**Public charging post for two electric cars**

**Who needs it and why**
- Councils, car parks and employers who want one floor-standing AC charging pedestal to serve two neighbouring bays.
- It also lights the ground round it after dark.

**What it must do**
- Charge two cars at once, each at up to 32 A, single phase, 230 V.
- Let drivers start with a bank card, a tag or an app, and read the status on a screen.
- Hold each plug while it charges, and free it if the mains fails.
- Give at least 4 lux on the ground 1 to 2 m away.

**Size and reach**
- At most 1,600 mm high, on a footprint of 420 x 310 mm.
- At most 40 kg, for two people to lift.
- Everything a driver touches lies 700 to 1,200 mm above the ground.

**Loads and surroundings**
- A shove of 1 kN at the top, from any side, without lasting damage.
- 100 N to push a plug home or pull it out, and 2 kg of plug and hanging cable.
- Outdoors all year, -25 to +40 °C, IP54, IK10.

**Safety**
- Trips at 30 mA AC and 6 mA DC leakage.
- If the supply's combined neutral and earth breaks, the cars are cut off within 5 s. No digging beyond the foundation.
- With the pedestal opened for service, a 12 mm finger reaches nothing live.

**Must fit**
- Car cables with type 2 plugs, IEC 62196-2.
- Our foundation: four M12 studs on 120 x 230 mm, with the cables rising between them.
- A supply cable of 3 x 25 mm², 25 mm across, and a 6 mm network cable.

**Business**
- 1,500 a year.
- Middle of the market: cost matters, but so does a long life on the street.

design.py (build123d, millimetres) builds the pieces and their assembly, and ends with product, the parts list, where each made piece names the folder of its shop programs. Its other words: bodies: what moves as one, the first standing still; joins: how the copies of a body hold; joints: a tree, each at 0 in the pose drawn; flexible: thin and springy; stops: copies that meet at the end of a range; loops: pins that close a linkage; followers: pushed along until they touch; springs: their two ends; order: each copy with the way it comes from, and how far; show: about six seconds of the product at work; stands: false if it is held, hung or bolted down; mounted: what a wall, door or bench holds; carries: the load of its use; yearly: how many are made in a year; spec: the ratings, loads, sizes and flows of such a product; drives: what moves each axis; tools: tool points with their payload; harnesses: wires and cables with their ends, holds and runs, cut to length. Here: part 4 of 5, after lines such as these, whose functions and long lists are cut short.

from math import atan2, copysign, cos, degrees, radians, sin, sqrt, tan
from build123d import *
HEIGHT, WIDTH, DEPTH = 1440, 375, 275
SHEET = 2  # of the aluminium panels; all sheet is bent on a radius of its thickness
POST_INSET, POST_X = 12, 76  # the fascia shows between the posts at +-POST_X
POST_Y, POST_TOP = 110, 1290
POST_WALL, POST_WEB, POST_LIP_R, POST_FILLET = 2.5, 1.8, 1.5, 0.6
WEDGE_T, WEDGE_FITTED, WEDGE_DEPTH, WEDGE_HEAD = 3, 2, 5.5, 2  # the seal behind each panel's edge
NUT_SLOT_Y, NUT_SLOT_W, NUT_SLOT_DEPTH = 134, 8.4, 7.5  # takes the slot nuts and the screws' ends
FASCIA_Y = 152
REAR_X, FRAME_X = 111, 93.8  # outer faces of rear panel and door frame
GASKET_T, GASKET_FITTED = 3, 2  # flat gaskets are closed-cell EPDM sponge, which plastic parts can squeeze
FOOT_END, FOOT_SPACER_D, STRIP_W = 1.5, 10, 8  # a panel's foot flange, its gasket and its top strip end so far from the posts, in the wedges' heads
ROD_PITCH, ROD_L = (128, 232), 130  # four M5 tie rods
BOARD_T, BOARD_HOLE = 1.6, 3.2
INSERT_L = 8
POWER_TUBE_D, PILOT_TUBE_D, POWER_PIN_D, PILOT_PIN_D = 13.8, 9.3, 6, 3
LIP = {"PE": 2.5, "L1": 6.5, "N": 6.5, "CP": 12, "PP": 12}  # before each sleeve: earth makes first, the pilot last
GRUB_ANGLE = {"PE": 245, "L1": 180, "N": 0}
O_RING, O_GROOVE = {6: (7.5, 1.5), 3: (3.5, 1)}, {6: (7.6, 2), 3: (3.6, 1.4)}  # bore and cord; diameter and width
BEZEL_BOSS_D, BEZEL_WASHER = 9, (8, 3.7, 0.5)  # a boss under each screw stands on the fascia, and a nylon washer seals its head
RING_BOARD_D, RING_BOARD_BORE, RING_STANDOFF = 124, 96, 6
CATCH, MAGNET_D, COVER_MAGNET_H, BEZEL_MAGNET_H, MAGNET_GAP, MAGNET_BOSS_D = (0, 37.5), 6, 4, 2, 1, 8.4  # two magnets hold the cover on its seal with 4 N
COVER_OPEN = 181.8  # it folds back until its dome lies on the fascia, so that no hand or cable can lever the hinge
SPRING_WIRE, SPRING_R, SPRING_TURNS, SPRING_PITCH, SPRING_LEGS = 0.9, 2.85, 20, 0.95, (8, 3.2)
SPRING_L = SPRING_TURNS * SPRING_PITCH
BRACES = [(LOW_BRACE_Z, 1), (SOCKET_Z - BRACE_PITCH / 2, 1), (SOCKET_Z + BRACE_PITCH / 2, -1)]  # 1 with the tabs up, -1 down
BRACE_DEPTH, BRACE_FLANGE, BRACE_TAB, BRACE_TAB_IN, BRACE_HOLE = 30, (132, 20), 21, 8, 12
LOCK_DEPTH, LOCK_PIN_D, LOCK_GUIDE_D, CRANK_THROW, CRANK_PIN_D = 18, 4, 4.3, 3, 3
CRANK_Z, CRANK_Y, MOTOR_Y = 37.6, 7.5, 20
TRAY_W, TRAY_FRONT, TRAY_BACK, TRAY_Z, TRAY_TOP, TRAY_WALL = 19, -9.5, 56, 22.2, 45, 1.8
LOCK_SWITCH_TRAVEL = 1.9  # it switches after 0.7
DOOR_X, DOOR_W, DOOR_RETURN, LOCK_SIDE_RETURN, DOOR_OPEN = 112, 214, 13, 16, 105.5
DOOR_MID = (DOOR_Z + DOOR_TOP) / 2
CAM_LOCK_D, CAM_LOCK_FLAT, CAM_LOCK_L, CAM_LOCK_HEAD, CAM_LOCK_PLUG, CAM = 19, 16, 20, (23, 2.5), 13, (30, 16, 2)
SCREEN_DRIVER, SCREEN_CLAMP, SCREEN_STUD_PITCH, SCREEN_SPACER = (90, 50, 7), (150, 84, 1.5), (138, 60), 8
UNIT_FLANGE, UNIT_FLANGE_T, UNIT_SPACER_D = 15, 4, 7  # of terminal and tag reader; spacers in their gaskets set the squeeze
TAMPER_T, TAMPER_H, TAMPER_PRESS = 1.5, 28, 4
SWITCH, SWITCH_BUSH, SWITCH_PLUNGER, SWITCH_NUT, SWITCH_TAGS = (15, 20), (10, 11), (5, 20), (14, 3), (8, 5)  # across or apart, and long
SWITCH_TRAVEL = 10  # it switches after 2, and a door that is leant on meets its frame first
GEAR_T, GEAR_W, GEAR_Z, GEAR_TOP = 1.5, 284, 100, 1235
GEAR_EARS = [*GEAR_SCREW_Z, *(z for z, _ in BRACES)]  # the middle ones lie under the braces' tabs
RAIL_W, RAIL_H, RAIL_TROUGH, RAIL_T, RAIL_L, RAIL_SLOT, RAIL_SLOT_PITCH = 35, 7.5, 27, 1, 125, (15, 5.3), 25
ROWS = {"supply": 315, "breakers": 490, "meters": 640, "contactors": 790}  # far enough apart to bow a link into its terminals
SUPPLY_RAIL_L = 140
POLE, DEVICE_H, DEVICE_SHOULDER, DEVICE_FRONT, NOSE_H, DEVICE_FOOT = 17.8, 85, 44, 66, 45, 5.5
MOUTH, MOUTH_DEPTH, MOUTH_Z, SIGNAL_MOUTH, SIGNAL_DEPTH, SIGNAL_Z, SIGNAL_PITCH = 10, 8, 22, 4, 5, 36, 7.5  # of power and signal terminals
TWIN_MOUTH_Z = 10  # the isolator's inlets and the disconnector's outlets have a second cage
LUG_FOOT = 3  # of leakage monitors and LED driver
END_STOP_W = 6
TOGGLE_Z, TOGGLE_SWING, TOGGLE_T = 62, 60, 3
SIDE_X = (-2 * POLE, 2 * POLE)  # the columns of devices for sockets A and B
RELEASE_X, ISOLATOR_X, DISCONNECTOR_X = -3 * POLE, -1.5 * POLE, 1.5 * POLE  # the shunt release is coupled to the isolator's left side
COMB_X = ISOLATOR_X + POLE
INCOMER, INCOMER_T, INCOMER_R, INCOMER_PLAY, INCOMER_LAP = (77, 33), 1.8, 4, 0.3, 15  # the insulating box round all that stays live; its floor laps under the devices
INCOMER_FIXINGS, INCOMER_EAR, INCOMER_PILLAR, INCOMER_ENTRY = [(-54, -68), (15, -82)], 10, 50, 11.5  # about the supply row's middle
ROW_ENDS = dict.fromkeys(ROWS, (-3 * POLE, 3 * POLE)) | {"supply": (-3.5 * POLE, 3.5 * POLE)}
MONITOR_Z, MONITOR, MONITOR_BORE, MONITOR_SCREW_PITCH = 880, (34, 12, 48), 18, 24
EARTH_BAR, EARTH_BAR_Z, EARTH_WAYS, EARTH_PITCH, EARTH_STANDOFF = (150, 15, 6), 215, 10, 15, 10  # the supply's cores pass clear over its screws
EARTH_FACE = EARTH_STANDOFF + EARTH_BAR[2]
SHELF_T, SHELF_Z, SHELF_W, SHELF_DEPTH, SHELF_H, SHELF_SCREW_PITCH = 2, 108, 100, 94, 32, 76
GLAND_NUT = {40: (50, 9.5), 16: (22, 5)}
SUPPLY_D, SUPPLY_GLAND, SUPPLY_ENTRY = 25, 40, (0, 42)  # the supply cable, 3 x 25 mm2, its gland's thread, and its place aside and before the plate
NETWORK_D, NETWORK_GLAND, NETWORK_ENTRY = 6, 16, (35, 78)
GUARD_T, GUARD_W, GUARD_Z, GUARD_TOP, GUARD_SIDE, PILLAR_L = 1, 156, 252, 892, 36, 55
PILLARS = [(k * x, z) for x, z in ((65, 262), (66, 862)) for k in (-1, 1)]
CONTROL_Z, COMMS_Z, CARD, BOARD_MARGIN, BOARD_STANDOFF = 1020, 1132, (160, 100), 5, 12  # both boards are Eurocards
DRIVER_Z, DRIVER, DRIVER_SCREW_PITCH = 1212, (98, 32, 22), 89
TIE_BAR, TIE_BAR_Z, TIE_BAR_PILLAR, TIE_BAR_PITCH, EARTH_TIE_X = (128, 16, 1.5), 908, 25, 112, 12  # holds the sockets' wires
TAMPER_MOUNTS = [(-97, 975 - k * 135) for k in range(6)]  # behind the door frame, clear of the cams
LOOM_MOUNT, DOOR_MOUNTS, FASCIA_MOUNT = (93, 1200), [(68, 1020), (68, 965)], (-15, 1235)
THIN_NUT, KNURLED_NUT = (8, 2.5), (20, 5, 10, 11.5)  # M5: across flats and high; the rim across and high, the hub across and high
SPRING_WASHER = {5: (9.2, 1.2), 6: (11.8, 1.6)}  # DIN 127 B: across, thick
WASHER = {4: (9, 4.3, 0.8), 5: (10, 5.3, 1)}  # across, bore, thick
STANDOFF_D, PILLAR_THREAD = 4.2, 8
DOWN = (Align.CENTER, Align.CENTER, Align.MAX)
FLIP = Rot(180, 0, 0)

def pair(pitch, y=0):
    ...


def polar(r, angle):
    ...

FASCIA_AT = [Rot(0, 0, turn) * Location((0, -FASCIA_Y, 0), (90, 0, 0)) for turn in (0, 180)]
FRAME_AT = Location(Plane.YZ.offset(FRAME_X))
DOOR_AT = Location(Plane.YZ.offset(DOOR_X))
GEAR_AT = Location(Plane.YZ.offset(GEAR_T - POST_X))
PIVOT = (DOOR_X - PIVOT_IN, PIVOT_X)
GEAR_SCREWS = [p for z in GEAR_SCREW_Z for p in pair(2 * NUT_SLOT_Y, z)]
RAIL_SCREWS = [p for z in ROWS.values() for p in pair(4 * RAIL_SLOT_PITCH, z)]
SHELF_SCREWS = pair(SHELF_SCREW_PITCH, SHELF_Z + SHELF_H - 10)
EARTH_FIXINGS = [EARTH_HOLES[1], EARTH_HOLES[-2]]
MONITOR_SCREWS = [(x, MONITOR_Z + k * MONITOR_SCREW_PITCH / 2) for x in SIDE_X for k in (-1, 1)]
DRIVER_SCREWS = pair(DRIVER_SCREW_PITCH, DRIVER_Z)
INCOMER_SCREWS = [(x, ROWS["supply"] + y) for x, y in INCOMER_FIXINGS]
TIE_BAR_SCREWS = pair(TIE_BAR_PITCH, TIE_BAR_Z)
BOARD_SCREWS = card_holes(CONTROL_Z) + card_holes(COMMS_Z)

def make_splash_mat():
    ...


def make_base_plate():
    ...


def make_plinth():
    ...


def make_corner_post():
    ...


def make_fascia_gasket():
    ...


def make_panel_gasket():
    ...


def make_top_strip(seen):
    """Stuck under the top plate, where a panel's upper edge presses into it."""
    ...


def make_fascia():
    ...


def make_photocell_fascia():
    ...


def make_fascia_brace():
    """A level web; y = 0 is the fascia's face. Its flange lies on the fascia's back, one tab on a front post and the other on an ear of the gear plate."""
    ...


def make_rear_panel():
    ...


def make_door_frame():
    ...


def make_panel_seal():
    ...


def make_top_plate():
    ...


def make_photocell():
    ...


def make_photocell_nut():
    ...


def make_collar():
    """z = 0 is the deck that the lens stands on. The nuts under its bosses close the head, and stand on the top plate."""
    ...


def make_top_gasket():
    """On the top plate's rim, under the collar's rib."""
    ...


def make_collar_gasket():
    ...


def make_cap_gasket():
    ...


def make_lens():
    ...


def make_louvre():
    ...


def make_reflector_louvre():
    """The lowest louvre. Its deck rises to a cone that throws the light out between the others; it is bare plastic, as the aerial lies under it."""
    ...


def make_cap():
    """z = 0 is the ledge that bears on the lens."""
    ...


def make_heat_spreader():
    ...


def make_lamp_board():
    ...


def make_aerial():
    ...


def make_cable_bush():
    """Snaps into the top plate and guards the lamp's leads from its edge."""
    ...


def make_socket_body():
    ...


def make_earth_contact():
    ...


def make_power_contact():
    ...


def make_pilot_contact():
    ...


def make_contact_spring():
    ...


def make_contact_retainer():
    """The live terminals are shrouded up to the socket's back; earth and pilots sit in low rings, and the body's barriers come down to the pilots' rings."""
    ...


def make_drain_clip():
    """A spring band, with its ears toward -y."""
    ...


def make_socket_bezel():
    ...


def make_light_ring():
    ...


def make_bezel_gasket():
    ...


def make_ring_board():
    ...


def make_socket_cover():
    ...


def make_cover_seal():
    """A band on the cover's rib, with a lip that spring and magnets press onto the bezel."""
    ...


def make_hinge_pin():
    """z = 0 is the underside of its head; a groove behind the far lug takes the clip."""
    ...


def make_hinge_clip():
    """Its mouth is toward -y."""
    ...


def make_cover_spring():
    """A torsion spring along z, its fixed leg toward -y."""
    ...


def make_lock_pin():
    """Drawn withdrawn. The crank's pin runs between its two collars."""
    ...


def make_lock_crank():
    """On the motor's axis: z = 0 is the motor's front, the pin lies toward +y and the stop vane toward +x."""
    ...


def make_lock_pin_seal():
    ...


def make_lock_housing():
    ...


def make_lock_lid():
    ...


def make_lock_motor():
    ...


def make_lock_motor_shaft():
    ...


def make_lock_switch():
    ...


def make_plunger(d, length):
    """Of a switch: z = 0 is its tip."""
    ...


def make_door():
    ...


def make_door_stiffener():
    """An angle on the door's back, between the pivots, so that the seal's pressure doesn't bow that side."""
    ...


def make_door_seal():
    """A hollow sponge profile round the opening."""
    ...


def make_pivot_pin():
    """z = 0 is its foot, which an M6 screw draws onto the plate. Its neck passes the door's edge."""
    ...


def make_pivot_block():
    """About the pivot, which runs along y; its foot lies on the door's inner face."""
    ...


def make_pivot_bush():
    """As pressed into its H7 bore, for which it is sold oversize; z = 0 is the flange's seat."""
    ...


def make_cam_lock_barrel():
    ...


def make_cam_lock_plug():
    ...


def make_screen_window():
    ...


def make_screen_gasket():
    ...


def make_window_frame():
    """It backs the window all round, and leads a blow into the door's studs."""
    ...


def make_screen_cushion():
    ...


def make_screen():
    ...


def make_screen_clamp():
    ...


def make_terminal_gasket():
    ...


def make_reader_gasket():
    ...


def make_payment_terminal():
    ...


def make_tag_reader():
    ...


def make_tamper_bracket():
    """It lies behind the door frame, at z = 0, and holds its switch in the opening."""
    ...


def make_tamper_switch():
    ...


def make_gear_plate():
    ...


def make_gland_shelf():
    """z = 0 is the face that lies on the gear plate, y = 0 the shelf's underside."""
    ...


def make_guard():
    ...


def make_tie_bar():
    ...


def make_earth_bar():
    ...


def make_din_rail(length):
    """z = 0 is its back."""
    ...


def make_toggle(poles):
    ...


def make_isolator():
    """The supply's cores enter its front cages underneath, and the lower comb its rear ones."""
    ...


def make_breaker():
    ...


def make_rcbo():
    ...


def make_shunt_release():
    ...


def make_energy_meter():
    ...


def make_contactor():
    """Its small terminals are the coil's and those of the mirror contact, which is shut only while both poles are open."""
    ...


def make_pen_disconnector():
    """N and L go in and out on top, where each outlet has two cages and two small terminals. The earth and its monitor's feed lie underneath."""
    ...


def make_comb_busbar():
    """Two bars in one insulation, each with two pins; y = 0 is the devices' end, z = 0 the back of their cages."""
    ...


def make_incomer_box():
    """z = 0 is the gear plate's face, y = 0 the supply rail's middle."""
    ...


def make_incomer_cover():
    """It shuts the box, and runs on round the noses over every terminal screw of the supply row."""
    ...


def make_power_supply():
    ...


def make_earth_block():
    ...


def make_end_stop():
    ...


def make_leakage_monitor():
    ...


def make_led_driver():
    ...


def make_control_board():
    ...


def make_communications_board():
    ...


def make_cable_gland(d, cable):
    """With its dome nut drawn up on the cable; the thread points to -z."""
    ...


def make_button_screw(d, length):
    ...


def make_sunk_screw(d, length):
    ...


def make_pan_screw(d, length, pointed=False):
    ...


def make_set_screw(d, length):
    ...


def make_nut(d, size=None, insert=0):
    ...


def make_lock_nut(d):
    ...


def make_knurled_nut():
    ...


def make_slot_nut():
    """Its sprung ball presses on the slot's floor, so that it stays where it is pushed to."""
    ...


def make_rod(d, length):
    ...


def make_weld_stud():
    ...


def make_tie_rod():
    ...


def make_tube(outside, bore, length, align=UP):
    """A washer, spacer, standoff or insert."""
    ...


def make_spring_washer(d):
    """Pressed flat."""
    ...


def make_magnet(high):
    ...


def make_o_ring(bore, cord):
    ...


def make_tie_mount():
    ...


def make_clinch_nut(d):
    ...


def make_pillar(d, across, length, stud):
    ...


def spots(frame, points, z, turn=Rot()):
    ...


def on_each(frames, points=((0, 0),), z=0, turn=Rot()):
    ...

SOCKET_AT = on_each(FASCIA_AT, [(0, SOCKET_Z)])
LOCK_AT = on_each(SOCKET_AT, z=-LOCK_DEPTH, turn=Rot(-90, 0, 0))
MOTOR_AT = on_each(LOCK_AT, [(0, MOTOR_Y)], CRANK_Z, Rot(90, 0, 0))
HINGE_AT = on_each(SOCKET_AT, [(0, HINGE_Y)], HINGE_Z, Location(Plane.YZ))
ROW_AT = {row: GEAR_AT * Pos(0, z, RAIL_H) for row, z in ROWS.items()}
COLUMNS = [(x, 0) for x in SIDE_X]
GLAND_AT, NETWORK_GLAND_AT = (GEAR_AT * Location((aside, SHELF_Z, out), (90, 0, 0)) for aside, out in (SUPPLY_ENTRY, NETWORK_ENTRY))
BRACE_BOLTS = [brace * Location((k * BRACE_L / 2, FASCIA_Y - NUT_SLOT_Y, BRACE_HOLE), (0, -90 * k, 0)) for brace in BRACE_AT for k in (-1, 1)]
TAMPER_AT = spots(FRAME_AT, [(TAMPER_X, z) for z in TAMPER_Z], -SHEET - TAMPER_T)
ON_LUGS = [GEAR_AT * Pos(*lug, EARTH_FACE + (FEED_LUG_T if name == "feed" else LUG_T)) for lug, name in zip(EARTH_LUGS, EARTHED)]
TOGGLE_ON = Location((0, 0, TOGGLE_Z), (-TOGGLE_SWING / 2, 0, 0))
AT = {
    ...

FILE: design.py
    "Tamper switch plunger": on_each(TAMPER_AT, z=DOOR_X - FRAME_X + TAMPER_T),
    "Tamper switch nut": on_each(TAMPER_AT, z=TAMPER_T),

    "Gear plate": [GEAR_AT],
    "Gear plate screw": spots(GEAR_AT, GEAR_SCREWS, SPRING_WASHER[5][1]),
    "Gear plate washer": spots(GEAR_AT, GEAR_SCREWS, 0),
    "Slot nut": [Location((k * (POST_X + POST_WEB), y, z), (0, 90 * k, 0)) for k, heights in ((-1, GEAR_EARS), (1, [z for z, _ in BRACES])) for z in heights for y in (-NUT_SLOT_Y, NUT_SLOT_Y)],
    "Clinch nut": spots(GEAR_AT, RAIL_SCREWS + SHELF_SCREWS + PILLARS + TIE_BAR_SCREWS, -GEAR_T, FLIP),
    "Unit clinch nut": spots(GEAR_AT, MONITOR_SCREWS + DRIVER_SCREWS + INCOMER_SCREWS, -GEAR_T, FLIP),
    "Earth clinch nut": spots(GEAR_AT, EARTH_FIXINGS, -GEAR_T, FLIP),
    "Supply rail": spots(GEAR_AT, [(0, ROWS["supply"])], 0),
    "DIN rail": spots(GEAR_AT, [(0, z) for row, z in ROWS.items() if row != "supply"], 0),
    "Rail screw": spots(GEAR_AT, RAIL_SCREWS, RAIL_T + SPRING_WASHER[5][1]),
    "Rail washer": spots(GEAR_AT, RAIL_SCREWS, RAIL_T),
    "End stop": [frame * Pos(x + k * END_STOP_W / 2, 0) for row, frame in ROW_AT.items() for x, k in zip(ROW_ENDS[row], (-1, 1))],
    "Isolator": spots(ROW_AT["supply"], [(ISOLATOR_X, 0)], 0),
    "Isolator toggle": spots(ROW_AT["supply"], [(ISOLATOR_X, 0)], 0, TOGGLE_ON),
    "Shunt release": spots(ROW_AT["supply"], [(RELEASE_X, 0)], 0),
    "PEN disconnector": spots(ROW_AT["supply"], [(DISCONNECTOR_X, 0)], 0),
    "Comb busbar": [ROW_AT["supply"] * Location((COMB_X, k * DEVICE_H / 2, z - MOUTH / 2), (0, 0, 90 - 90 * k)) for k, z in ((1, MOUTH_Z), (-1, TWIN_MOUTH_Z))],
    "Incomer box": spots(GEAR_AT, [(0, ROWS["supply"])], 0),
    "Incomer pillar": spots(GEAR_AT, INCOMER_SCREWS, INCOMER_T),
    "Incomer cover": spots(GEAR_AT, [(0, ROWS["supply"])], 0),
    "Incomer screw": spots(GEAR_AT, INCOMER_SCREWS, INCOMER_PILLAR + 2 * INCOMER_T),
    "RCBO": spots(ROW_AT["breakers"], COLUMNS, 0),
    "RCBO toggle": spots(ROW_AT["breakers"], COLUMNS, 0, TOGGLE_ON),
    "Breaker": spots(ROW_AT["breakers"], pair(POLE), 0),
    "Breaker toggle": spots(ROW_AT["breakers"], pair(POLE), 0, TOGGLE_ON),
    "Energy meter": spots(ROW_AT["meters"], COLUMNS, 0),
    "Power supply": [ROW_AT["meters"]],
    "Contactor": spots(ROW_AT["contactors"], COLUMNS, 0),
    "Earth block": [ROW_AT["contactors"]],
    "Leakage monitor": spots(GEAR_AT, [(x, MONITOR_Z) for x in SIDE_X], 0),
    "LED driver": spots(GEAR_AT, [(0, DRIVER_Z)], 0),
    "Unit screw": spots(GEAR_AT, MONITOR_SCREWS + DRIVER_SCREWS, LUG_FOOT),
    "Board standoff": spots(GEAR_AT, BOARD_SCREWS, -GEAR_T),
    "Control board": spots(GEAR_AT, [(0, CONTROL_Z)], BOARD_STANDOFF - GEAR_T),
    "Communications board": spots(GEAR_AT, [(0, COMMS_Z)], BOARD_STANDOFF - GEAR_T),
    "Board screw": spots(GEAR_AT, BOARD_SCREWS, BOARD_STANDOFF - GEAR_T + BOARD_T),
    "Earth pillar": spots(GEAR_AT, EARTH_FIXINGS, 0),
    "Earth bar": spots(GEAR_AT, [(0, EARTH_BAR_Z)], EARTH_STANDOFF),
    "Earth bar screw": spots(GEAR_AT, EARTH_FIXINGS, EARTH_FACE + SPRING_WASHER[6][1]),
    "Earth lug screw": on_each(ON_LUGS, z=SPRING_WASHER[6][1]),
    "Earth bar washer": spots(GEAR_AT, EARTH_FIXINGS, EARTH_FACE) + ON_LUGS,
    "Gland shelf": spots(GEAR_AT, [(0, SHELF_Z)], 0),
    "Shelf screw": spots(GEAR_AT, SHELF_SCREWS, SHELF_T + SPRING_WASHER[5][1]),
    "Shelf washer": spots(GEAR_AT, SHELF_SCREWS, SHELF_T),
    "Cable gland": [GLAND_AT],
    "Gland locknut": on_each([GLAND_AT], z=-SHELF_T, turn=FLIP),
    "Network gland": [NETWORK_GLAND_AT],
    "Network gland locknut": on_each([NETWORK_GLAND_AT], z=-SHELF_T, turn=FLIP),
    "Tie bar pillar": spots(GEAR_AT, TIE_BAR_SCREWS, 0),
    "Tie bar": spots(GEAR_AT, [(0, TIE_BAR_Z)], TIE_BAR_PILLAR),
    "Tie bar screw": spots(GEAR_AT, TIE_BAR_SCREWS, TIE_BAR_PILLAR + TIE_BAR[2]),
    "Guard pillar": spots(GEAR_AT, PILLARS, 0),
    "Guard": on_each([GEAR_AT], z=PILLAR_L + GUARD_T),
    "Guard screw": spots(GEAR_AT, PILLARS, PILLAR_L + GUARD_T),
    "Tie mount": spots(FASCIA_AT[1], [FASCIA_MOUNT], -SHEET, FLIP) + spots(DOOR_AT, DOOR_MOUNTS, -SHEET, FLIP) + spots(FRAME_AT, [LOOM_MOUNT, *TAMPER_MOUNTS], -SHEET, FLIP),
}


def placed(name, piece):
    return [place * piece for place in AT[name]]


if __name__ == "__main__":
    assembly = Compound(children=[
        *placed("Splash mat", make_splash_mat()),  # Splash mat
        *placed("Base plate", make_base_plate()),  # Base plate
        *placed("Base earth screw", make_button_screw(5, 8)),  # Base earth screw
        *placed("Base earth washer", make_spring_washer(5)),  # Base earth washer
        *placed("Plinth", make_plinth()),  # Plinth
        *placed("Plinth insert", make_tube(5, 4, INSERT_L, DOWN)),  # Plinth insert
        *placed("Plinth screw", make_sunk_screw(4, 16)),  # Plinth screw
        *placed("Corner post", make_corner_post()),  # Corner post
        *placed("Post foot screw", make_sunk_screw(6, 30)),  # Post foot screw
        *placed("Post top screw", make_button_screw(6, 20)),  # Post top screw
        *placed("Photocell fascia", make_photocell_fascia()),
        *placed("Fascia", make_fascia()),  # Fascia
        *placed("Fascia stud", make_weld_stud()),  # Fascia stud
        *placed("Fascia brace", make_fascia_brace()),  # Fascia brace
        *placed("Fascia washer", make_tube(*WASHER[5])),  # Fascia washer
        *placed("Fascia nut", make_lock_nut(5)),  # Fascia nut
        *placed("Brace screw", make_button_screw(5, 12)),  # Brace screw
        *placed("Brace spring washer", make_spring_washer(5)),  # Brace spring washer
        *placed("Brace washer", make_tube(*WASHER[5])),  # Brace washer
        *placed("Rear panel", make_rear_panel()),  # Rear panel
        *placed("Door frame", make_door_frame()),  # Door frame
        *placed("Panel seal", make_panel_seal()),  # Panel seal
        *placed("Fascia gasket", make_fascia_gasket()),  # Fascia gasket
        *placed("Panel gasket", make_panel_gasket()),  # Panel gasket
        *placed("Panel spacer", make_tube(FOOT_SPACER_D, 5.3, GASKET_FITTED)),  # Panel spacer
        *placed("Fascia top seal", make_top_strip(2 * POST_X)),  # Fascia top seal
        *placed("Panel top seal", make_top_strip(2 * POST_Y)),  # Panel top seal
        *placed("Panel screw", make_button_screw(5, 12)),  # Panel screw
        *placed("Panel washer", make_spring_washer(5)),  # Panel washer
        *placed("Earth stud", make_rod(5, 12)),  # Earth stud
        *placed("Earth nut", make_nut(5)),  # Earth nut
        *placed("Earth washer", make_spring_washer(5)),  # Earth washer
        *placed("Photocell", make_photocell()),
        *placed("Photocell nut", make_photocell_nut()),
        *placed("Top plate", make_top_plate()),  # Top plate
        *placed("Aerial", make_aerial()),  # Aerial
        *placed("Aerial nut", make_nut(12, (17, 4))),  # Aerial nut
        *placed("Cable bush", make_cable_bush()),  # Cable bush
        *placed("Top gasket", make_top_gasket()),  # Top gasket
        *placed("Collar", make_collar()),  # Collar
        *placed("Collar nut", make_nut(5, THIN_NUT)),  # Collar nut
        *placed("Collar gasket", make_collar_gasket()),  # Collar gasket
        *placed("Lens", make_lens()),  # Lens
        *placed("Reflector louvre", make_reflector_louvre()),  # Reflector louvre
        *placed("Louvre", make_louvre()),  # Louvre
        *placed("Heat spreader", make_heat_spreader()),  # Heat spreader
        *placed("Lamp clinch nut", make_clinch_nut(3)),  # Lamp clinch nut
        *placed("Lamp board", make_lamp_board()),  # Lamp board
        *placed("Lamp screw", make_pan_screw(3, 6)),  # Lamp screw
        *placed("Cap gasket", make_cap_gasket()),  # Cap gasket
        *placed("Cap", make_cap()),  # Cap
        *placed("Cap insert", make_tube(6, 5, INSERT_L, DOWN)),  # Cap insert
        *placed("Tie rod", make_tie_rod()),  # Tie rod
        *placed("Tie rod washer", make_spring_washer(5)),  # Tie rod washer
        *placed("Tie rod nut", make_knurled_nut()),  # Tie rod nut
        *placed("Socket body", make_socket_body()),  # Socket body
        *placed("Earth contact", make_earth_contact()),  # Earth contact
        *placed("Power contact", make_power_contact()),  # Power contact
        *placed("Pilot contact", make_pilot_contact()),  # Pilot contact
        *placed("Contact spring", make_contact_spring()),  # Contact spring

        *placed("Power contact O-ring", make_o_ring(*O_RING[POWER_PIN_D])),  # Power contact O-ring
        *placed("Pilot contact O-ring", make_o_ring(*O_RING[PILOT_PIN_D])),  # Pilot contact O-ring
        *placed("Terminal screw", make_set_screw(4, 5)),  # Terminal screw
        *placed("Contact retainer", make_contact_retainer()),  # Contact retainer
        *placed("Retainer screw", make_pan_screw(3.5, 13, pointed=True)),  # Retainer screw
        *placed("Drain clip", make_drain_clip()),  # Drain clip
        *placed("Bezel gasket", make_bezel_gasket()),  # Bezel gasket
        *placed("Socket bezel", make_socket_bezel()),  # Socket bezel
        *placed("Light ring", make_light_ring()),  # Light ring
        *placed("Bezel washer", make_tube(*BEZEL_WASHER)),  # Bezel washer
        *placed("Bezel screw", make_pan_screw(3.5, 16, pointed=True)),  # Bezel screw
        *placed("Ring standoff", make_tube(STANDOFF_D, 3, RING_STANDOFF)),  # Ring standoff
        *placed("Ring board", make_ring_board()),  # Ring board
        *placed("Ring screw", make_pan_screw(3, 6)),  # Ring screw
        *placed("Socket cover", make_socket_cover()),  # Socket cover
        *placed("Cover seal", make_cover_seal()),  # Cover seal
        *placed("Cover magnet", make_magnet(COVER_MAGNET_H)),  # Cover magnet
        *placed("Bezel magnet", make_magnet(BEZEL_MAGNET_H)),  # Bezel magnet
        *placed("Cover spring", make_cover_spring()),  # Cover spring
        *placed("Hinge pin", make_hinge_pin()),  # Hinge pin
        *placed("Hinge clip", make_hinge_clip()),  # Hinge clip
        *placed("Lock housing", make_lock_housing()),  # Lock housing
        *placed("Lock housing screw", make_pan_screw(3.5, 9.5, pointed=True)),  # Lock housing screw
        *placed("Lock lid", make_lock_lid()),  # Lock lid
        *placed("Lock lid screw", make_pan_screw(2.9, 9.5, pointed=True)),  # Lock lid screw
        *placed("Lock pin", make_lock_pin()),  # Lock pin
        *placed("Lock pin seal", make_lock_pin_seal()),  # Lock pin seal
        *placed("Lock crank", make_lock_crank()),  # Lock crank
        *placed("Lock motor", make_lock_motor()),  # Lock motor
        *placed("Lock motor shaft", make_lock_motor_shaft()),  # Lock motor shaft
        *placed("Lock switch", make_lock_switch()),  # Lock switch
        *placed("Lock switch plunger", make_plunger(2, 3.5)),  # Lock switch plunger
        *placed("Door", make_door()),  # Door
        *placed("Door stiffener", make_door_stiffener()),  # Door stiffener
        *placed("Stiffener stud", make_rod(4, 10)),  # Stiffener stud
        *placed("Stiffener nut", make_lock_nut(4)),  # Stiffener nut
        *placed("Door seal", make_door_seal()),  # Door seal
        *placed("Pivot pin", make_pivot_pin()),  # Pivot pin
        *placed("Pivot foot screw", make_sunk_screw(6, 20)),  # Pivot foot screw
        *placed("Pivot top screw", make_button_screw(6, 20)),  # Pivot top screw
        *placed("Pivot washer", make_spring_washer(6)),  # Pivot washer
        *placed("Pivot block", make_pivot_block()),  # Pivot block
        *placed("Pivot bush", make_pivot_bush()),  # Pivot bush
        *placed("Door stud", make_rod(4, 15)),  # Door stud
        *placed("Pivot block nut", make_lock_nut(4)),  # Pivot block nut
        *placed("Cam lock barrel", make_cam_lock_barrel()),  # Cam lock barrel
        *placed("Cam lock plug", make_cam_lock_plug()),  # Cam lock plug
        *placed("Cam lock nut", make_nut(CAM_LOCK_D, (22, 3))),  # Cam lock nut
        *placed("Screen gasket", make_screen_gasket()),  # Screen gasket
        *placed("Screen window", make_screen_window()),  # Screen window
        *placed("Window frame", make_window_frame()),  # Window frame
        *placed("Screen cushion", make_screen_cushion()),  # Screen cushion
        *placed("Screen", make_screen()),  # Screen
        *placed("Screen clamp", make_screen_clamp()),  # Screen clamp
        *placed("Screen stud", make_rod(4, 30)),  # Screen stud
        *placed("Screen spacer", make_tube(8, 4.3, SCREEN_SPACER)),  # Screen spacer
        *placed("Screen nut", make_lock_nut(4)),  # Screen nut
        *placed("Terminal gasket", make_terminal_gasket()),  # Terminal gasket
        *placed("Payment terminal", make_payment_terminal()),  # Payment terminal
        *placed("Reader gasket", make_reader_gasket()),  # Reader gasket
        *placed("Tag reader", make_tag_reader()),  # Tag reader
        *placed("Reader spacer", make_tube(UNIT_SPACER_D, 4.3, GASKET_FITTED)),  # Reader spacer
        *placed("Reader nut", make_lock_nut(4)),  # Reader nut
        *placed("Tamper bracket", make_tamper_bracket()),  # Tamper bracket
        *placed("Tamper stud", make_rod(4, 10)),  # Tamper stud
        *placed("Tamper nut", make_lock_nut(4)),  # Tamper nut
        *placed("Tamper switch", make_tamper_switch()),  # Tamper switch
        *placed("Tamper switch plunger", make_plunger(*SWITCH_PLUNGER)),  # Tamper switch plunger
        *placed("Tamper switch nut", make_nut(SWITCH_BUSH[0], SWITCH_NUT)),  # Tamper switch nut
        *placed("Gear plate", make_gear_plate()),  # Gear plate
        *placed("Gear plate screw", make_button_screw(5, 10)),  # Gear plate screw
        *placed("Gear plate washer", make_spring_washer(5)),  # Gear plate washer
        *placed("Slot nut", make_slot_nut()),  # Slot nut
        *placed("Clinch nut", make_clinch_nut(5)),  # Clinch nut
        *placed("Unit clinch nut", make_clinch_nut(3)),  # Unit clinch nut
        *placed("Earth clinch nut", make_clinch_nut(6)),  # Earth clinch nut
        *placed("Supply rail", make_din_rail(SUPPLY_RAIL_L)),  # Supply rail
        *placed("DIN rail", make_din_rail(RAIL_L)),  # DIN rail
        *placed("Rail screw", make_button_screw(5, 8)),  # Rail screw
        *placed("Rail washer", make_spring_washer(5)),  # Rail washer
        *placed("End stop", make_end_stop()),  # End stop
        *placed("Isolator", make_isolator()),  # Isolator
        *placed("Isolator toggle", make_toggle(2)),  # Isolator toggle
        *placed("Shunt release", make_shunt_release()),  # Shunt release
        *placed("PEN disconnector", make_pen_disconnector()),  # PEN disconnector
        *placed("Comb busbar", make_comb_busbar()),  # Comb busbar
        *placed("Incomer box", make_incomer_box()),  # Incomer box
        *placed("Incomer pillar", make_pillar(3, 5.5, INCOMER_PILLAR, 6)),  # Incomer pillar
        *placed("Incomer cover", make_incomer_cover()),  # Incomer cover
        *placed("Incomer screw", make_pan_screw(3, 8)),  # Incomer screw
        *placed("RCBO", make_rcbo()),  # RCBO
        *placed("RCBO toggle", make_toggle(2)),  # RCBO toggle
        *placed("Breaker", make_breaker()),  # Breaker
        *placed("Breaker toggle", make_toggle(1)),  # Breaker toggle
        *placed("Energy meter", make_energy_meter()),  # Energy meter
        *placed("Power supply", make_power_supply()),  # Power supply
        *placed("Contactor", make_contactor()),  # Contactor
        *placed("Earth block", make_earth_block()),  # Earth block
        *placed("Leakage monitor", make_leakage_monitor()),  # Leakage monitor
        *placed("LED driver", make_led_driver()),  # LED driver
        *placed("Unit screw", make_pan_screw(3, 8)),  # Unit screw
        *placed("Board standoff", make_tube(STANDOFF_D, 3, BOARD_STANDOFF)),  # Board standoff
        *placed("Control board", make_control_board()),  # Control board
        *placed("Communications board", make_communications_board()),  # Communications board
        *placed("Board screw", make_pan_screw(3, 6)),  # Board screw
        *placed("Earth pillar", make_pillar(6, 10, EARTH_STANDOFF, 10)),  # Earth pillar
        *placed("Earth bar", make_earth_bar()),  # Earth bar
        *placed("Earth bar screw", make_button_screw(6, 14)),  # Earth bar screw
        *placed("Earth lug screw", make_button_screw(6, 12)),  # Earth lug screw
        *placed("Earth bar washer", make_spring_washer(6)),  # Earth bar washer
        *placed("Gland shelf", make_gland_shelf()),  # Gland shelf
        *placed("Shelf screw", make_button_screw(5, 8)),  # Shelf screw
        *placed("Shelf washer", make_spring_washer(5)),  # Shelf washer
        *placed("Cable gland", make_cable_gland(SUPPLY_GLAND, SUPPLY_D)),  # Cable gland
        *placed("Gland locknut", make_nut(SUPPLY_GLAND, GLAND_NUT[SUPPLY_GLAND])),  # Gland locknut
        *placed("Network gland", make_cable_gland(NETWORK_GLAND, NETWORK_D)),  # Network gland
        *placed("Network gland locknut", make_nut(NETWORK_GLAND, GLAND_NUT[NETWORK_GLAND])),  # Network gland locknut
        *placed("Tie bar pillar", make_pillar(5, 8, TIE_BAR_PILLAR, 8)),  # Tie bar pillar
        *placed("Tie bar", make_tie_bar()),  # Tie bar
        *placed("Tie bar screw", make_button_screw(5, 8)),  # Tie bar screw
        *placed("Guard pillar", make_pillar(5, 8, PILLAR_L, 8)),  # Guard pillar
        *placed("Guard", make_guard()),  # Guard
        *placed("Guard screw", make_button_screw(5, 8)),  # Guard screw
        *placed("Tie mount", make_tie_mount()),  # Tie mount
    ])


# ---------------------------------------------------------------- The product

GREY, DARK, BLACK, EPOXY = "#a6adb5 plastic", "#313131 paint", "black plastic", "black paint"
PANEL, GALVANISED = "aluminium 5052-H32", "galvanised steel DX51D"
PHOTOCELL_UNIT = "miniature photocell switch 230 V 2 A, panel mount M10 with its seal, IP65, screw terminals"
AERIAL_UNIT = "puck aerial 4G and Wi-Fi, 48 x 16, stud M12, with lead"
MOTOR_UNIT = "micro metal gear motor N20, 12 V, 60 rpm, with leads"
LOCK_SWITCH_UNIT = "sealed subminiature microswitch 12.8 x 6.5 x 5.8, long stroke, 12 V 1 A, with pegs and leads"
TAMPER_UNIT = "door switch, panel mount M10, plunger stroke 10, gold contacts, 30 V 0.1 A, solder tags"
CAM_LOCK_UNIT = "weatherproof cam lock with a seal under its head, IP65, barrel 19 x 20, cam 30 with a lead-in of 6, keyed alike"
ISOLATOR_UNIT = "isolator switch 2-pole 100 A 230 V, lockable, trip-free, inlets for cable and busbar"
DISCONNECTOR_UNIT = "open-PEN protection switch 230 V 100 A, with a separate fused feed for its monitor, opens outside 207 to 253 V and recloses, linked poles L, N and PE, PE makes first and breaks last"
RCBO_UNIT = "RCBO circuit breaker 2-pole C40 230 V, 30 mA type A, 6 kA"
BREAKER_UNIT = "circuit breaker 1-pole B6 230 V, 6 kA"
GLAND_UNIT = "nylon cable gland M40 x 1.5 for a 25 mm supply cable, IP68"
NETWORK_GLAND_UNIT = "nylon cable gland M16 x 1.5 for a 6 mm network cable, IP68"
LOCK_TORQUE, LOCK_STALL = 0.045, 0.15  # N m at the lock motor's shaft; its bridge's current limit holds it to 0.07
SIDES = {1: "A", 2: "B"}
LEVELS, DOOR_LOCKS = {1: "lower", 2: "upper"}, {1: "lower door lock", 2: "middle door lock", 3: "upper door lock"}
TOGGLES = {"isolator": ("Isolator", 1), "RCBO A": ("RCBO", 1), "RCBO B": ("RCBO", 2), "control breaker": ("Breaker", 1), "light breaker": ("Breaker", 2)}
ABOVE, BELOW, FRONT, BEHIND = [0, 0, 1], [0, 0, -1], [1, 0, 0], [-1, 0, 0]


def made(folder, material, finish, **more):
    return {"folder": folder, "material": material, "finish": finish, **more}


def unit(name, material, finish, grams, **more):
    return {"bought": name, "material": material, "finish": finish, "grams": grams, **more}


def rail_unit(name, grams):
    return unit(name, "PA6-GF30 V0", "light grey plastic", grams)


def stainless(name, finish="stainless steel"):
    return {"bought": name, "material": "stainless steel 316", "finish": finish}


def spring_washer(d):
    across, thick = SPRING_WASHER[d]
    return stainless(f"spring lock washer M{d}, DIN 127 B, {d + 0.1} x {across} x {thick}")


def o_ring(pin):
    return {"bought": "ORING {}x{}".format(*O_RING[pin]), "material": "silicone", "finish": "red rubber"}


def thread(male, d, pitch, *ends):
    """ends: two points, or two heights on the piece's z axis."""
    start, end = [list(p) if isinstance(p, tuple) else [0, 0, p] for p in ends]
    return {"male": male, "d": d, "pitch": pitch, "from": start, "to": end}


def pillar(length, grams, d=5, pitch=0.8, across=8, stud=8):
    return unit(f"male-female hexagon standoff M{d} x {length} + {stud}, {across} across flats, steel", "zinc steel", "zinc steel", grams,
                threads=[thread(True, d, pitch, 0, -stud), thread(False, d, pitch, length, length - PILLAR_THREAD)])


def point(frame, x=0, y=0, z=0):
    return [round(v, 3) for v in (frame * Pos(x, y, z)).position]


def way(frame, x=0, y=0, z=0):
    return [round(v, 6) for v in (frame * Pos(x, y, z)).position - frame.position]


def every(*names):
    return [f"{name}-{k + 1}" for name in names for k in range(len(AT[name]))]


def half_of(name, n):
    """The copies that belong to the n-th of two like modules."""
    count = len(AT[name]) // 2
    return every(name)[(n - 1) * count:n * count]


def contacts_of(n):
    return half_of("Earth contact", n) + half_of("Power contact", n) + half_of("Pilot contact", n)


def joined(copies, to, how):
    return [[copy, to, how] for copy in copies]


def put(copies, start=None, travel=None):
    step = {"put": [copies] if isinstance(copies, str) else copies}
    return {**step, "from": start, "travel": travel} if start else step


FASCIAS = {1: "Photocell fascia-1", 2: "Fascia-1"}
(FASCIA_TIE,), DOOR_TIES, FRAME_TIES = (every("Tie mount")[a:b] for a, b in ((0, 1), (1, 1 + len(DOOR_MOUNTS)), (1 + len(DOOR_MOUNTS), None)))
ON_RAILS = [["Isolator-1", "Shunt release-1", "PEN disconnector-1"], ["RCBO-1", "Breaker-1", "Breaker-2", "RCBO-2"],
            ["Energy meter-1", "Power supply-1", "Energy meter-2"], ["Contactor-1", "Earth block-1", "Contactor-2"]]

bodies = {"frame": ["Base plate-1"],
          "door": ["Earth stud-4", "Earth washer-4", "Earth nut-4", *DOOR_TIES] + every(
              "Door", "Door stiffener", "Stiffener stud", "Stiffener nut", "Pivot block", "Pivot bush", "Door stud", "Pivot block nut", "Cam lock barrel", "Cam lock nut", "Screen gasket",
              "Screen window", "Window frame", "Screen cushion", "Screen", "Screen clamp", "Screen stud", "Screen spacer", "Screen nut", "Terminal gasket", "Payment terminal", "Reader gasket", "Tag reader", "Reader spacer", "Reader nut")}
joints = [{"name": "door", "type": "hinge", "on": "frame", "moves": "door", "at": [*PIVOT, DOOR_MID], "axis": ABOVE, "range": [0, DOOR_OPEN],
           "after": dict.fromkeys(DOOR_LOCKS.values(), 90), "holds_by": "hand"}]  # the locks hold it shut; open, it has no stay
stops = [{"joint": "door", "at": DOOR_OPEN, "between": ["Door-1", "Corner post-1"]}, {"joint": "door", "at": 0, "between": ["Door-1", "Door seal-1"]}]
loops, followers, springs, drives = [], [], [], []
joins = [*joined(every("Plinth insert"), "Plinth-1", "press"), *joined(every("Cap insert"), "Cap-1", "press"),  # inserts are knurled and set hot, and sheet hardware is clinched
         *joined(every("Clinch nut", "Unit clinch nut", "Earth clinch nut", "Board standoff"), "Gear plate-1", "press"), *joined(every("Lamp clinch nut"), "Heat spreader-1", "press"),
         *joined(every("Door stud", "Stiffener stud", "Screen stud") + ["Earth stud-4"], "Door-1", "press"), *joined(every("Tamper stud"), "Door frame-1", "press"),
         ["Earth stud-3", "Rear panel-1", "press"], ["Earth stud-5", "Door frame-1", "press"], ["Door seal-1", "Door frame-1", "glue"], ["Cap gasket-1", "Cap-1", "glue"], ["Collar gasket-1", "Collar-1", "glue"],
         ["Top gasket-1", "Top plate-1", "glue"], ["Screen gasket-1", "Door-1", "glue"], ["Screen window-1", "Screen gasket-1", "glue"], ["Cable bush-1", "Top plate-1", "snap"]]  # the glued gaskets are self-adhesive
joins += joined(DOOR_TIES, "Door-1", "glue") + joined(FRAME_TIES, "Door frame-1", "glue") + [[FASCIA_TIE, FASCIAS[2], "glue"]]
joins += joined(every("Fascia gasket", "Panel gasket"), "Base plate-1", "glue") + joined(every("Fascia top seal", "Panel top seal"), "Top plate-1", "glue")
joins += [["Screen cushion-1", "Window frame-1", "glue"], *[[comb, device, "clamp"] for comb in every("Comb busbar") for device in ("Isolator-1", "PEN disconnector-1")]]  # the terminals' screws clamp its pins
for seal, place in zip(every("Panel seal"), AT["Panel seal"]):
    quadrant = [copysign(1, v) for v in point(place)[:2]]
    joins += [[seal, post, "snap"] for post, corner in zip(every("Corner post"), AT["Corner post"]) if way(corner, 1, 1)[:2] == quadrant]
for n, (devices, rail) in enumerate(zip(ON_RAILS, every("Supply rail", "DIN rail")), 1):
    joins += joined(devices + [f"End stop-{2 * n - 1}", f"End stop-{2 * n}"], rail, "snap")

for n, side in SIDES.items():
    hinge, motor, lock = HINGE_AT[n - 1], MOTOR_AT[n - 1], LOCK_AT[n - 1]
    cover, crank, pin, switch = (f"{name} {side}" for name in ("cover", "lock crank", "lock pin", "lock switch"))
    bodies |= {cover: [f"Socket cover-{n}", f"Cover seal-{n}", f"Cover magnet-{n}"], crank: [f"Lock crank-{n}", f"Lock motor shaft-{n}"], pin: [f"Lock pin-{n}"], switch: [f"Lock switch plunger-{n}"]}
    joints += [{"name": cover, "type": "hinge", "on": "frame", "moves": cover, "at": point(hinge), "axis": way(hinge, z=1), "range": [0, COVER_OPEN]},
               {"name": crank, "type": "hinge", "on": "frame", "moves": crank, "at": point(motor), "axis": way(motor, z=1), "range": [0, 180]},
               {"name": pin, "type": "slide", "on": "frame", "moves": pin, "at": point(lock, z=TRAY_Z), "axis": BELOW, "range": [0, 2 * CRANK_THROW]},
               {"name": switch, "type": "slide", "on": "frame", "moves": switch, "at": point(AT["Lock switch plunger"][n - 1]), "axis": BELOW, "range": [0, LOCK_SWITCH_TRAVEL]}]
    stops += [{"joint": cover, "at": COVER_OPEN, "between": [f"Socket cover-{n}", FASCIAS[n]]}, {"joint": cover, "at": 0, "between": [f"Socket cover-{n}", f"Socket body-{n}"]}]
    stops += [{"joint": crank, "at": end, "between": [f"Lock crank-{n}", f"Lock housing-{n}"]} for end in (0, 180)]
    loops += [{"type": "slot", "between": [pin, crank], "at": point(lock, 0, CRANK_Y - 2, CRANK_Z + CRANK_THROW), "axis": way(motor, z=1), "along": way(lock, x=1)}]
    followers += [{"joint": switch, "between": [f"Lock switch plunger-{n}", f"Lock pin-{n}"], "toward": -1}]
    springs += [{"copy": f"Cover spring-{n}", "from": ["frame", point(hinge, SPRING_R, -SPRING_LEGS[0], -SPRING_L / 2)], "to": [cover, point(hinge, SPRING_R, SPRING_LEGS[1], SPRING_L / 2)]}]
    drives += [{"joint": crank, "by": [f"Lock motor-{n}", f"Lock motor shaft-{n}"], "rated": LOCK_TORQUE, "peak": LOCK_STALL, "speed": 360, "brake": False}]
    joins += [[ring, contact, "snap"] for ring, contact in zip(half_of("Contact spring", n), contacts_of(n))]
    joins += joined(half_of("Fascia stud", n), FASCIAS[n], "weld")  # by capacitor discharge, which leaves no mark on the face
    joins += [*joined(half_of("Ring standoff", n) + [f"Earth stud-{n}"], FASCIAS[n], "press"), [f"Light ring-{n}", f"Socket bezel-{n}", "glue"], [f"Hinge clip-{n}", f"Hinge pin-{n}", "snap"],
              [f"Cover seal-{n}", f"Socket cover-{n}", "glue"], [f"Lock crank-{n}", f"Lock motor shaft-{n}", "press"], [f"Lock pin seal-{n}", f"Lock housing-{n}", "glue"],
              [f"Cover magnet-{n}", f"Socket cover-{n}", "glue"], [f"Bezel magnet-{n}", f"Socket bezel-{n}", "glue"], [f"Drain clip-{n}", f"Socket body-{n}", "clamp"]]

for n, lock in DOOR_LOCKS.items():
    bodies[lock] = [f"Cam lock plug-{n}"]
    joints += [{"name": lock, "type": "hinge", "on": "door", "moves": lock, "at": point(AT["Cam lock plug"][n - 1]), "axis": FRONT, "range": [0, 90], "holds_by": [f"Cam lock barrel-{n}", f"Cam lock plug-{n}"]}]

for n, level in LEVELS.items():
    switch = f"{level} tamper switch"
    bodies[switch] = [f"Tamper switch plunger-{n}"]
    joints += [{"name": switch, "type": "slide", "on": "frame", "moves": switch, "at": point(AT["Tamper switch plunger"][n - 1]), "axis": FRONT, "range": [TAMPER_PRESS - SWITCH_TRAVEL, TAMPER_PRESS]}]
    followers += [{"joint": switch, "between": [f"Tamper switch plunger-{n}", "Door-1"], "toward": 1}]
    joins += [[f"Pivot bush-{n}", f"Pivot block-{n}", "press"]]

for name, (device, n) in TOGGLES.items():
    bodies[name] = [f"{device} toggle-{n}"]
    joints += [{"name": name, "type": "hinge", "on": "frame", "moves": name, "at": point(AT[f"{device} toggle"][n - 1]), "axis": [0, 1, 0], "range": [0, TOGGLE_SWING],
                "holds_by": [f"{device}-{n}", f"{device} toggle-{n}"]}]


def fascia_steps(n):
    """Socket, plug lock and bezel are built on the bench, and then screwed to their fascia."""
    side, frame = SIDES[n], SOCKET_AT[n - 1]
    outside, inside = way(frame, z=1), way(frame, z=-1)
    extras = [put("Photocell-1", inside, 15), put("Photocell nut-1", outside, 12)] if n == 1 else [put(FASCIA_TIE, inside, 12)]
    rings = half_of("Power contact O-ring", n) + half_of("Pilot contact O-ring", n)
    return [
        *[{"group": f"contact {pole} {side}", "steps": [put(contact), put(ring, outside, 30), *[put(spring, outside, 6) for spring in half_of("Contact spring", n)[k:k + 1]]]}
          for k, (pole, contact, ring) in enumerate(zip(LIP, contacts_of(n), rings))],
        {"group": f"lock drive {side}", "steps": [
            put([f"Lock motor-{n}", f"Lock motor shaft-{n}"]), put(f"Lock crank-{n}", outside, 12), put(f"Lock pin-{n}", outside, 12)]},
        {"group": f"lock {side}", "steps": [
            put(f"Lock housing-{n}"), put([f"Lock switch-{n}", f"Lock switch plunger-{n}"], ABOVE, 26), put(f"@lock drive {side}", ABOVE, 30),
            put(f"Lock lid-{n}", ABOVE, 18), put(half_of("Lock lid screw", n), ABOVE, 14), put(f"Lock pin seal-{n}", BELOW, 8)]},
        {"group": f"socket {side}", "steps": [
            put(f"Socket body-{n}"), *[put(f"@contact {pole} {side}", inside, 46) for pole in LIP],
            *[put(copy, way(frame, *polar(1, angle)), 40) for copy, angle in zip(half_of("Terminal screw", n), GRUB_ANGLE.values())],
            put(f"Contact retainer-{n}", inside, 20), put(half_of("Retainer screw", n), inside, 14)]},
        {"group": f"cover {side}", "steps": [put(f"Socket cover-{n}"), put([f"Cover seal-{n}", f"Cover magnet-{n}"], inside, 8)]},
        {"group": f"bezel {side}", "steps": [put(f"Socket bezel-{n}"), put([f"Light ring-{n}", f"Bezel magnet-{n}"], outside, 20)]},
        {"group": f"fascia {side}", "steps": [
            put(FASCIAS[n]), put(half_of("Fascia stud", n), inside, 10), put(half_of("Ring standoff", n) + [f"Earth stud-{n}"], outside, 15), put(f"@socket {side}", inside, 22),
            put(f"Bezel gasket-{n}", outside, 10), put(f"@bezel {side}", outside, 14),
            put(half_of("Bezel washer", n), outside, 20), put(half_of("Bezel screw", n), outside, 20), put(f"Cover spring-{n}", outside, 16), put(f"@cover {side}", outside, 16),
            put(f"Hinge pin-{n}", way(frame, x=-1), 110), put(f"Hinge clip-{n}", outside, 16),
            put(f"Ring board-{n}", inside, 52), put(half_of("Ring screw", n), inside, 10),
            put(f"@lock {side}", ABOVE, 50), put(half_of("Lock housing screw", n) + [f"Earth washer-{n}"], inside, 12), put(f"Earth nut-{n}", inside, 12), *extras]},
    ]


def panel_steps(k):
    """A panel is bolted down, and a seal is pressed into the groove behind each of its edges."""
    washers, screws, seals = (every(name)[2 * k:2 * k + 2] for name in ("Panel washer", "Panel screw", "Panel seal"))
    if k < len(FASCIAS):
        bolts = [{"put": copies, "path": [[0, 0, 40], way(FASCIA_AT[k], z=-70), [DEPTH, 0, 0]]} for copies in (washers, screws)]
    else:
        bolts = [put(copies, ABOVE, 14) for copies in (washers, screws)]
    return [*bolts, *[put(seal, way(place, x=-1), WEDGE_DEPTH + 2) for seal, place in zip(seals, AT["Panel seal"][2 * k:])]]


def slot_nut_steps():
    """The nuts are pushed down the posts' slots, the lowest first."""
    heights = [point(place)[2] for place in AT["Slot nut"]]
    return [put([nut for nut, height in zip(every("Slot nut"), heights) if height == z], ABOVE, POST_TOP + 10 - z) for z in sorted(set(heights))]


def brace_steps(n):
    """The braces come in by the open front, go onto their fascia's studs, and are bolted to the posts."""
    out, aside = [DEPTH, 0, 0], FASCIA_Y - POST_Y
    past_tabs, past_flange, past_post = (way(FASCIA_AT[n - 1], z=-far) for far in (aside - BRACE_TAB_IN + 1, BRACE_TAB_IN - SHEET, aside))
    return [{"put": half_of("Fascia brace", n), "path": [past_tabs, [BRACE_TAB_IN, 0, 0], past_flange, out]},
            *[{"put": half_of(name, n), "path": [past_post, out]} for name in ("Fascia washer", "Fascia nut")],
            *[{"put": [copy for copy, bolt in zip(every(name), BRACE_BOLTS) if copy in half_of(name, n) and way(bolt, z=1)[0] == k], "path": [[14 * k, 0, 0], past_post, out]}
              for name in ("Brace washer", "Brace spring washer", "Brace screw") for k in (1, -1)]]


def rail_steps(n, devices):
    toggles = {f"{device}-{k}": [f"{device} toggle-{k}"] for device, k in TOGGLES.values()}
    return [*[put([device] + toggles.get(device, []), FRONT, 90) for device in devices], put([f"End stop-{2 * n - 1}", f"End stop-{2 * n}"], FRONT, 90)]


order = [  # the earth nuts and screws come off again for their lugs
    {"group": "gear", "steps": [
        put("Gear plate-1"), put(every("Clinch nut", "Unit clinch nut", "Earth clinch nut", "Board standoff"), BEHIND, 16),
        put(every("Supply rail", "DIN rail", "Gland shelf", "Leakage monitor", "LED driver", "Earth pillar", "Guard pillar", "Tie bar pillar", "Incomer box", "Control board", "Communications board"), FRONT, 30),
        put(every("Rail washer", "Shelf washer", "Incomer pillar"), FRONT, 80), put(every("Rail screw", "Shelf screw", "Unit screw", "Board screw", "Earth bar"), FRONT, 80),
        put(every("Earth bar washer", "Tie bar"), FRONT, 20), put(every("Earth bar screw", "Earth lug screw", "Tie bar screw"), FRONT, 20),
        put(every("Cable gland", "Network gland"), BELOW, 30), put(every("Gland locknut", "Network gland locknut"), ABOVE, 35),
        *[step for n, devices in enumerate(ON_RAILS, 1) for step in rail_steps(n, devices)],
        {"put": ["Comb busbar-2"], "path": [[0, 0, -12], [80, 0, 0]]}, put("Comb busbar-1", ABOVE, 12)]},
    *fascia_steps(1), *fascia_steps(2),
    {"group": "rear", "steps": [put("Rear panel-1"), put("Earth stud-3", BEHIND, 15), put("Earth washer-3", FRONT, 15), put("Earth nut-3", FRONT, 15)]},
    {"group": "door leaf", "steps": [
        put("Door-1"), put(every("Door stud", "Stiffener stud", "Screen stud") + ["Earth stud-4"], FRONT, 34),
        put(every("Pivot block", "Door stiffener", "Screen gasket", "Terminal gasket", "Reader gasket") + half_of("Screen spacer", 1), BEHIND, 32), put("Pivot bush-1", BELOW, 12), put("Pivot bush-2", ABOVE, 12),
        put(every("Reader spacer"), BEHIND, 22), put(every("Screen window", "Payment terminal", "Tag reader"), BEHIND, 30), put("Window frame-1", BEHIND, 30),
        put(["Screen cushion-1", *half_of("Screen spacer", 2)], BEHIND, 30), put("Screen-1", BEHIND, 30), put("Screen clamp-1", BEHIND, 30),
        put(every("Pivot block nut", "Stiffener nut", "Screen nut", "Reader nut") + ["Earth washer-4"], BEHIND, 30), put(["Earth nut-4", *DOOR_TIES], BEHIND, 30)]},
    {"group": "front", "steps": [
        put("Door frame-1"), put(every("Tamper stud", "Door seal") + ["Earth stud-5"], FRONT, 15), put("Earth washer-5", BEHIND, 15), put("Earth nut-5", BEHIND, 15),
        put("@door leaf", FRONT, 40), put(every("Cam lock barrel"), FRONT, 30), put(every("Cam lock nut"), BEHIND, 30), put(every("Cam lock plug"), BEHIND, 30)]},  # a plug comes in its barrel, and only its cam goes on from behind
    *[{"group": f"{level} tamper", "steps": [
        put(f"Tamper bracket-{n}"), put([f"Tamper switch-{n}", f"Tamper switch plunger-{n}"], BEHIND, 25), put(f"Tamper switch nut-{n}", FRONT, 25)]} for n, level in LEVELS.items()],
    {"group": "plinth", "steps": [put("Plinth-1"), put(every("Plinth insert"), BELOW, 20)]},
    {"group": "top", "steps": [
        put("Top plate-1"), put("Pivot pin-2", BELOW, 12), put(every("Pivot washer", "Aerial", "Cable bush"), ABOVE, 16), put("Pivot top screw-1", ABOVE, 25), put(every("Aerial nut", "Fascia top seal", "Panel top seal"), BELOW, 14)]},
    {"group": "lamp", "steps": [put("Heat spreader-1"), put(every("Lamp clinch nut"), ABOVE, 10), put("Lamp board-1", BELOW, 10), put(every("Lamp screw"), BELOW, 10)]},
    {"group": "collar", "steps": [put("Collar-1"), put("Collar gasket-1", ABOVE, 20)]},
    {"group": "head", "steps": [
        put("Cap-1"), put(every("Cap insert", "Cap gasket"), BELOW, 20), put(every("Tie rod"), BELOW, 20), put("@lamp", BELOW, ROD_L),
        *[put(copy, BELOW, ROD_L) for copy in reversed(every("Reflector louvre", "Louvre"))], put("Lens-1", BELOW, ROD_L), put("@collar", BELOW, 45), put(every("Collar nut"), BELOW, 30)]},  # the rods are locked in the cap's inserts with epoxy
    put("Base plate-1"), put(every("Corner post", "Base earth washer") + ["Pivot pin-1"], ABOVE, 20), put("Base earth screw-1", ABOVE, 20), put(every("Post foot screw", "Pivot foot screw"), BELOW, 30),  # the posts' and pivots' screws get thread lock
    put(every("Fascia gasket", "Panel gasket"), ABOVE, 20), put(every("Panel spacer"), ABOVE, 20),
    put("@plinth", ABOVE, POST_TOP + 10), put(every("Plinth screw"), BELOW, 16),
    *slot_nut_steps(),
    put("@rear", ABOVE, POST_TOP), *panel_steps(2),
    put("@gear", ABOVE, POST_TOP), put(every("Gear plate washer"), FRONT, 14), put(every("Gear plate screw"), FRONT, 14),
    put("@fascia A", ABOVE, POST_TOP), put("@fascia B", ABOVE, POST_TOP),
    *[put(f"Drain clip-{n}", way(SOCKET_AT[n - 1], z=-1), 12) for n in SIDES],  # each comes on its hose
    *panel_steps(0), *panel_steps(1), *brace_steps(1), *brace_steps(2),
    put("Incomer cover-1", FRONT, 200), put(every("Incomer screw"), FRONT, 14), put("Guard-1", FRONT, 200), put(every("Guard screw"), FRONT, 14),
    put("@front", ABOVE, POST_TOP), *panel_steps(3),  # its seals go in while the top is open and the frame's back is bare
    *[{"put": [f"@{level} tamper"], "path": [[-35, 0, 0], [0, 0, POST_TOP]]} for level in LEVELS.values()], put(every("Tamper nut") + FRAME_TIES, BEHIND, 15),
    put("@top", ABOVE, 50), put(every("Post top screw"), ABOVE, 25),
    put("Top gasket-1", ABOVE, 20), put("@head", ABOVE, 40), put(every("Tie rod washer"), BELOW, 20), put(every("Tie rod nut"), BELOW, 20),  # by hand, through the open door
    put("Splash mat-1", BELOW, 10),
]

# ---------------------------------------------------------------- Wiring
#
# Supplies
#   230 V 50 Hz, 64 A   site cable 3 x 25 mm2 with sleeved cores, gland, incomer box, 100 A isolator, upper comb busbar, PEN disconnector
#   230 V, 10 mA        lower comb busbar, from the isolator's inlets to the disconnector's monitor, so that PE stays made while the isolator is off or tripped
#   230 V, 32 A, twice  disconnector, C40 RCBO, meter, contactor, leakage monitor's window, socket L1 and N: 10 mm2
#   230 V, 0.2 A        B6 control breaker to the power supply: 1.5 mm2
#   230 V, 0.1 A        B6 light breaker, LED driver: 1.5 mm2
#   12 V, 2.5 A         power supply to the control board, which feeds all that follows but the lamp; at a power cut its supercapacitors unlock the plugs
#   12 V, 1 A           LED driver to the lamp board (7 W), through the top plate's bush
#   Earth               supply, disconnector, bar: 16 mm2; bar, earth block, each socket's PE: 10 mm2; bar to base, panels, frame and door: 6 mm2
#                       if the supply's neutral breaks, the disconnector parts cars, case and pilots together from L, N and, last, PE;
#                       what is then still live is doubly insulated from the case by sleeves, nylon gland, incomer box and cover
# Control board
#   outputs             two contactor coils (0.5 mm2); two lock motors and two ring boards (AWG24);
#                       a pulse to the shunt release, over 8.4 V for 19 ms or more, which throws the isolator if a contactor has welded (0.75 mm2)
#   inputs              CP and PP of each socket, the contactors' mirror contacts and the meters' RS485 pair (0.5 mm2); lock, tamper and leakage contacts (AWG24)
# Communications board  12 V and I2C from the control board; aerial on coax; the site's Cat6 through its own gland; screen, terminal and tag reader across the door's pivot
#
# Places are in the gear plate's frame. In every pair of poles the left is N and the right L.

COLOURS = {"N": "blue", "L": "brown", "PE": "green-yellow"}
POLE_SIDE = {"N": -1, "L": 1}
ROW_LINK = 71  # free length of a wire from one row of devices to the next
BY_REACH, BY_PEGS = "each lead reaches only its own socket", "coding pegs in plug and header"
LAST_ON_GEAR = "Comb busbar-1"


def gear(*places):
    return [point(GEAR_AT, *place) for place in places]


def terminal(copy, x, y, z, k, **more):
    """A ferrule in a device's upper (k = 1) or lower (k = -1) side."""
    return {"on": copy, "by": "ferrule", "at": point(GEAR_AT, x, y, z), "out": [0, 0, k], **more}
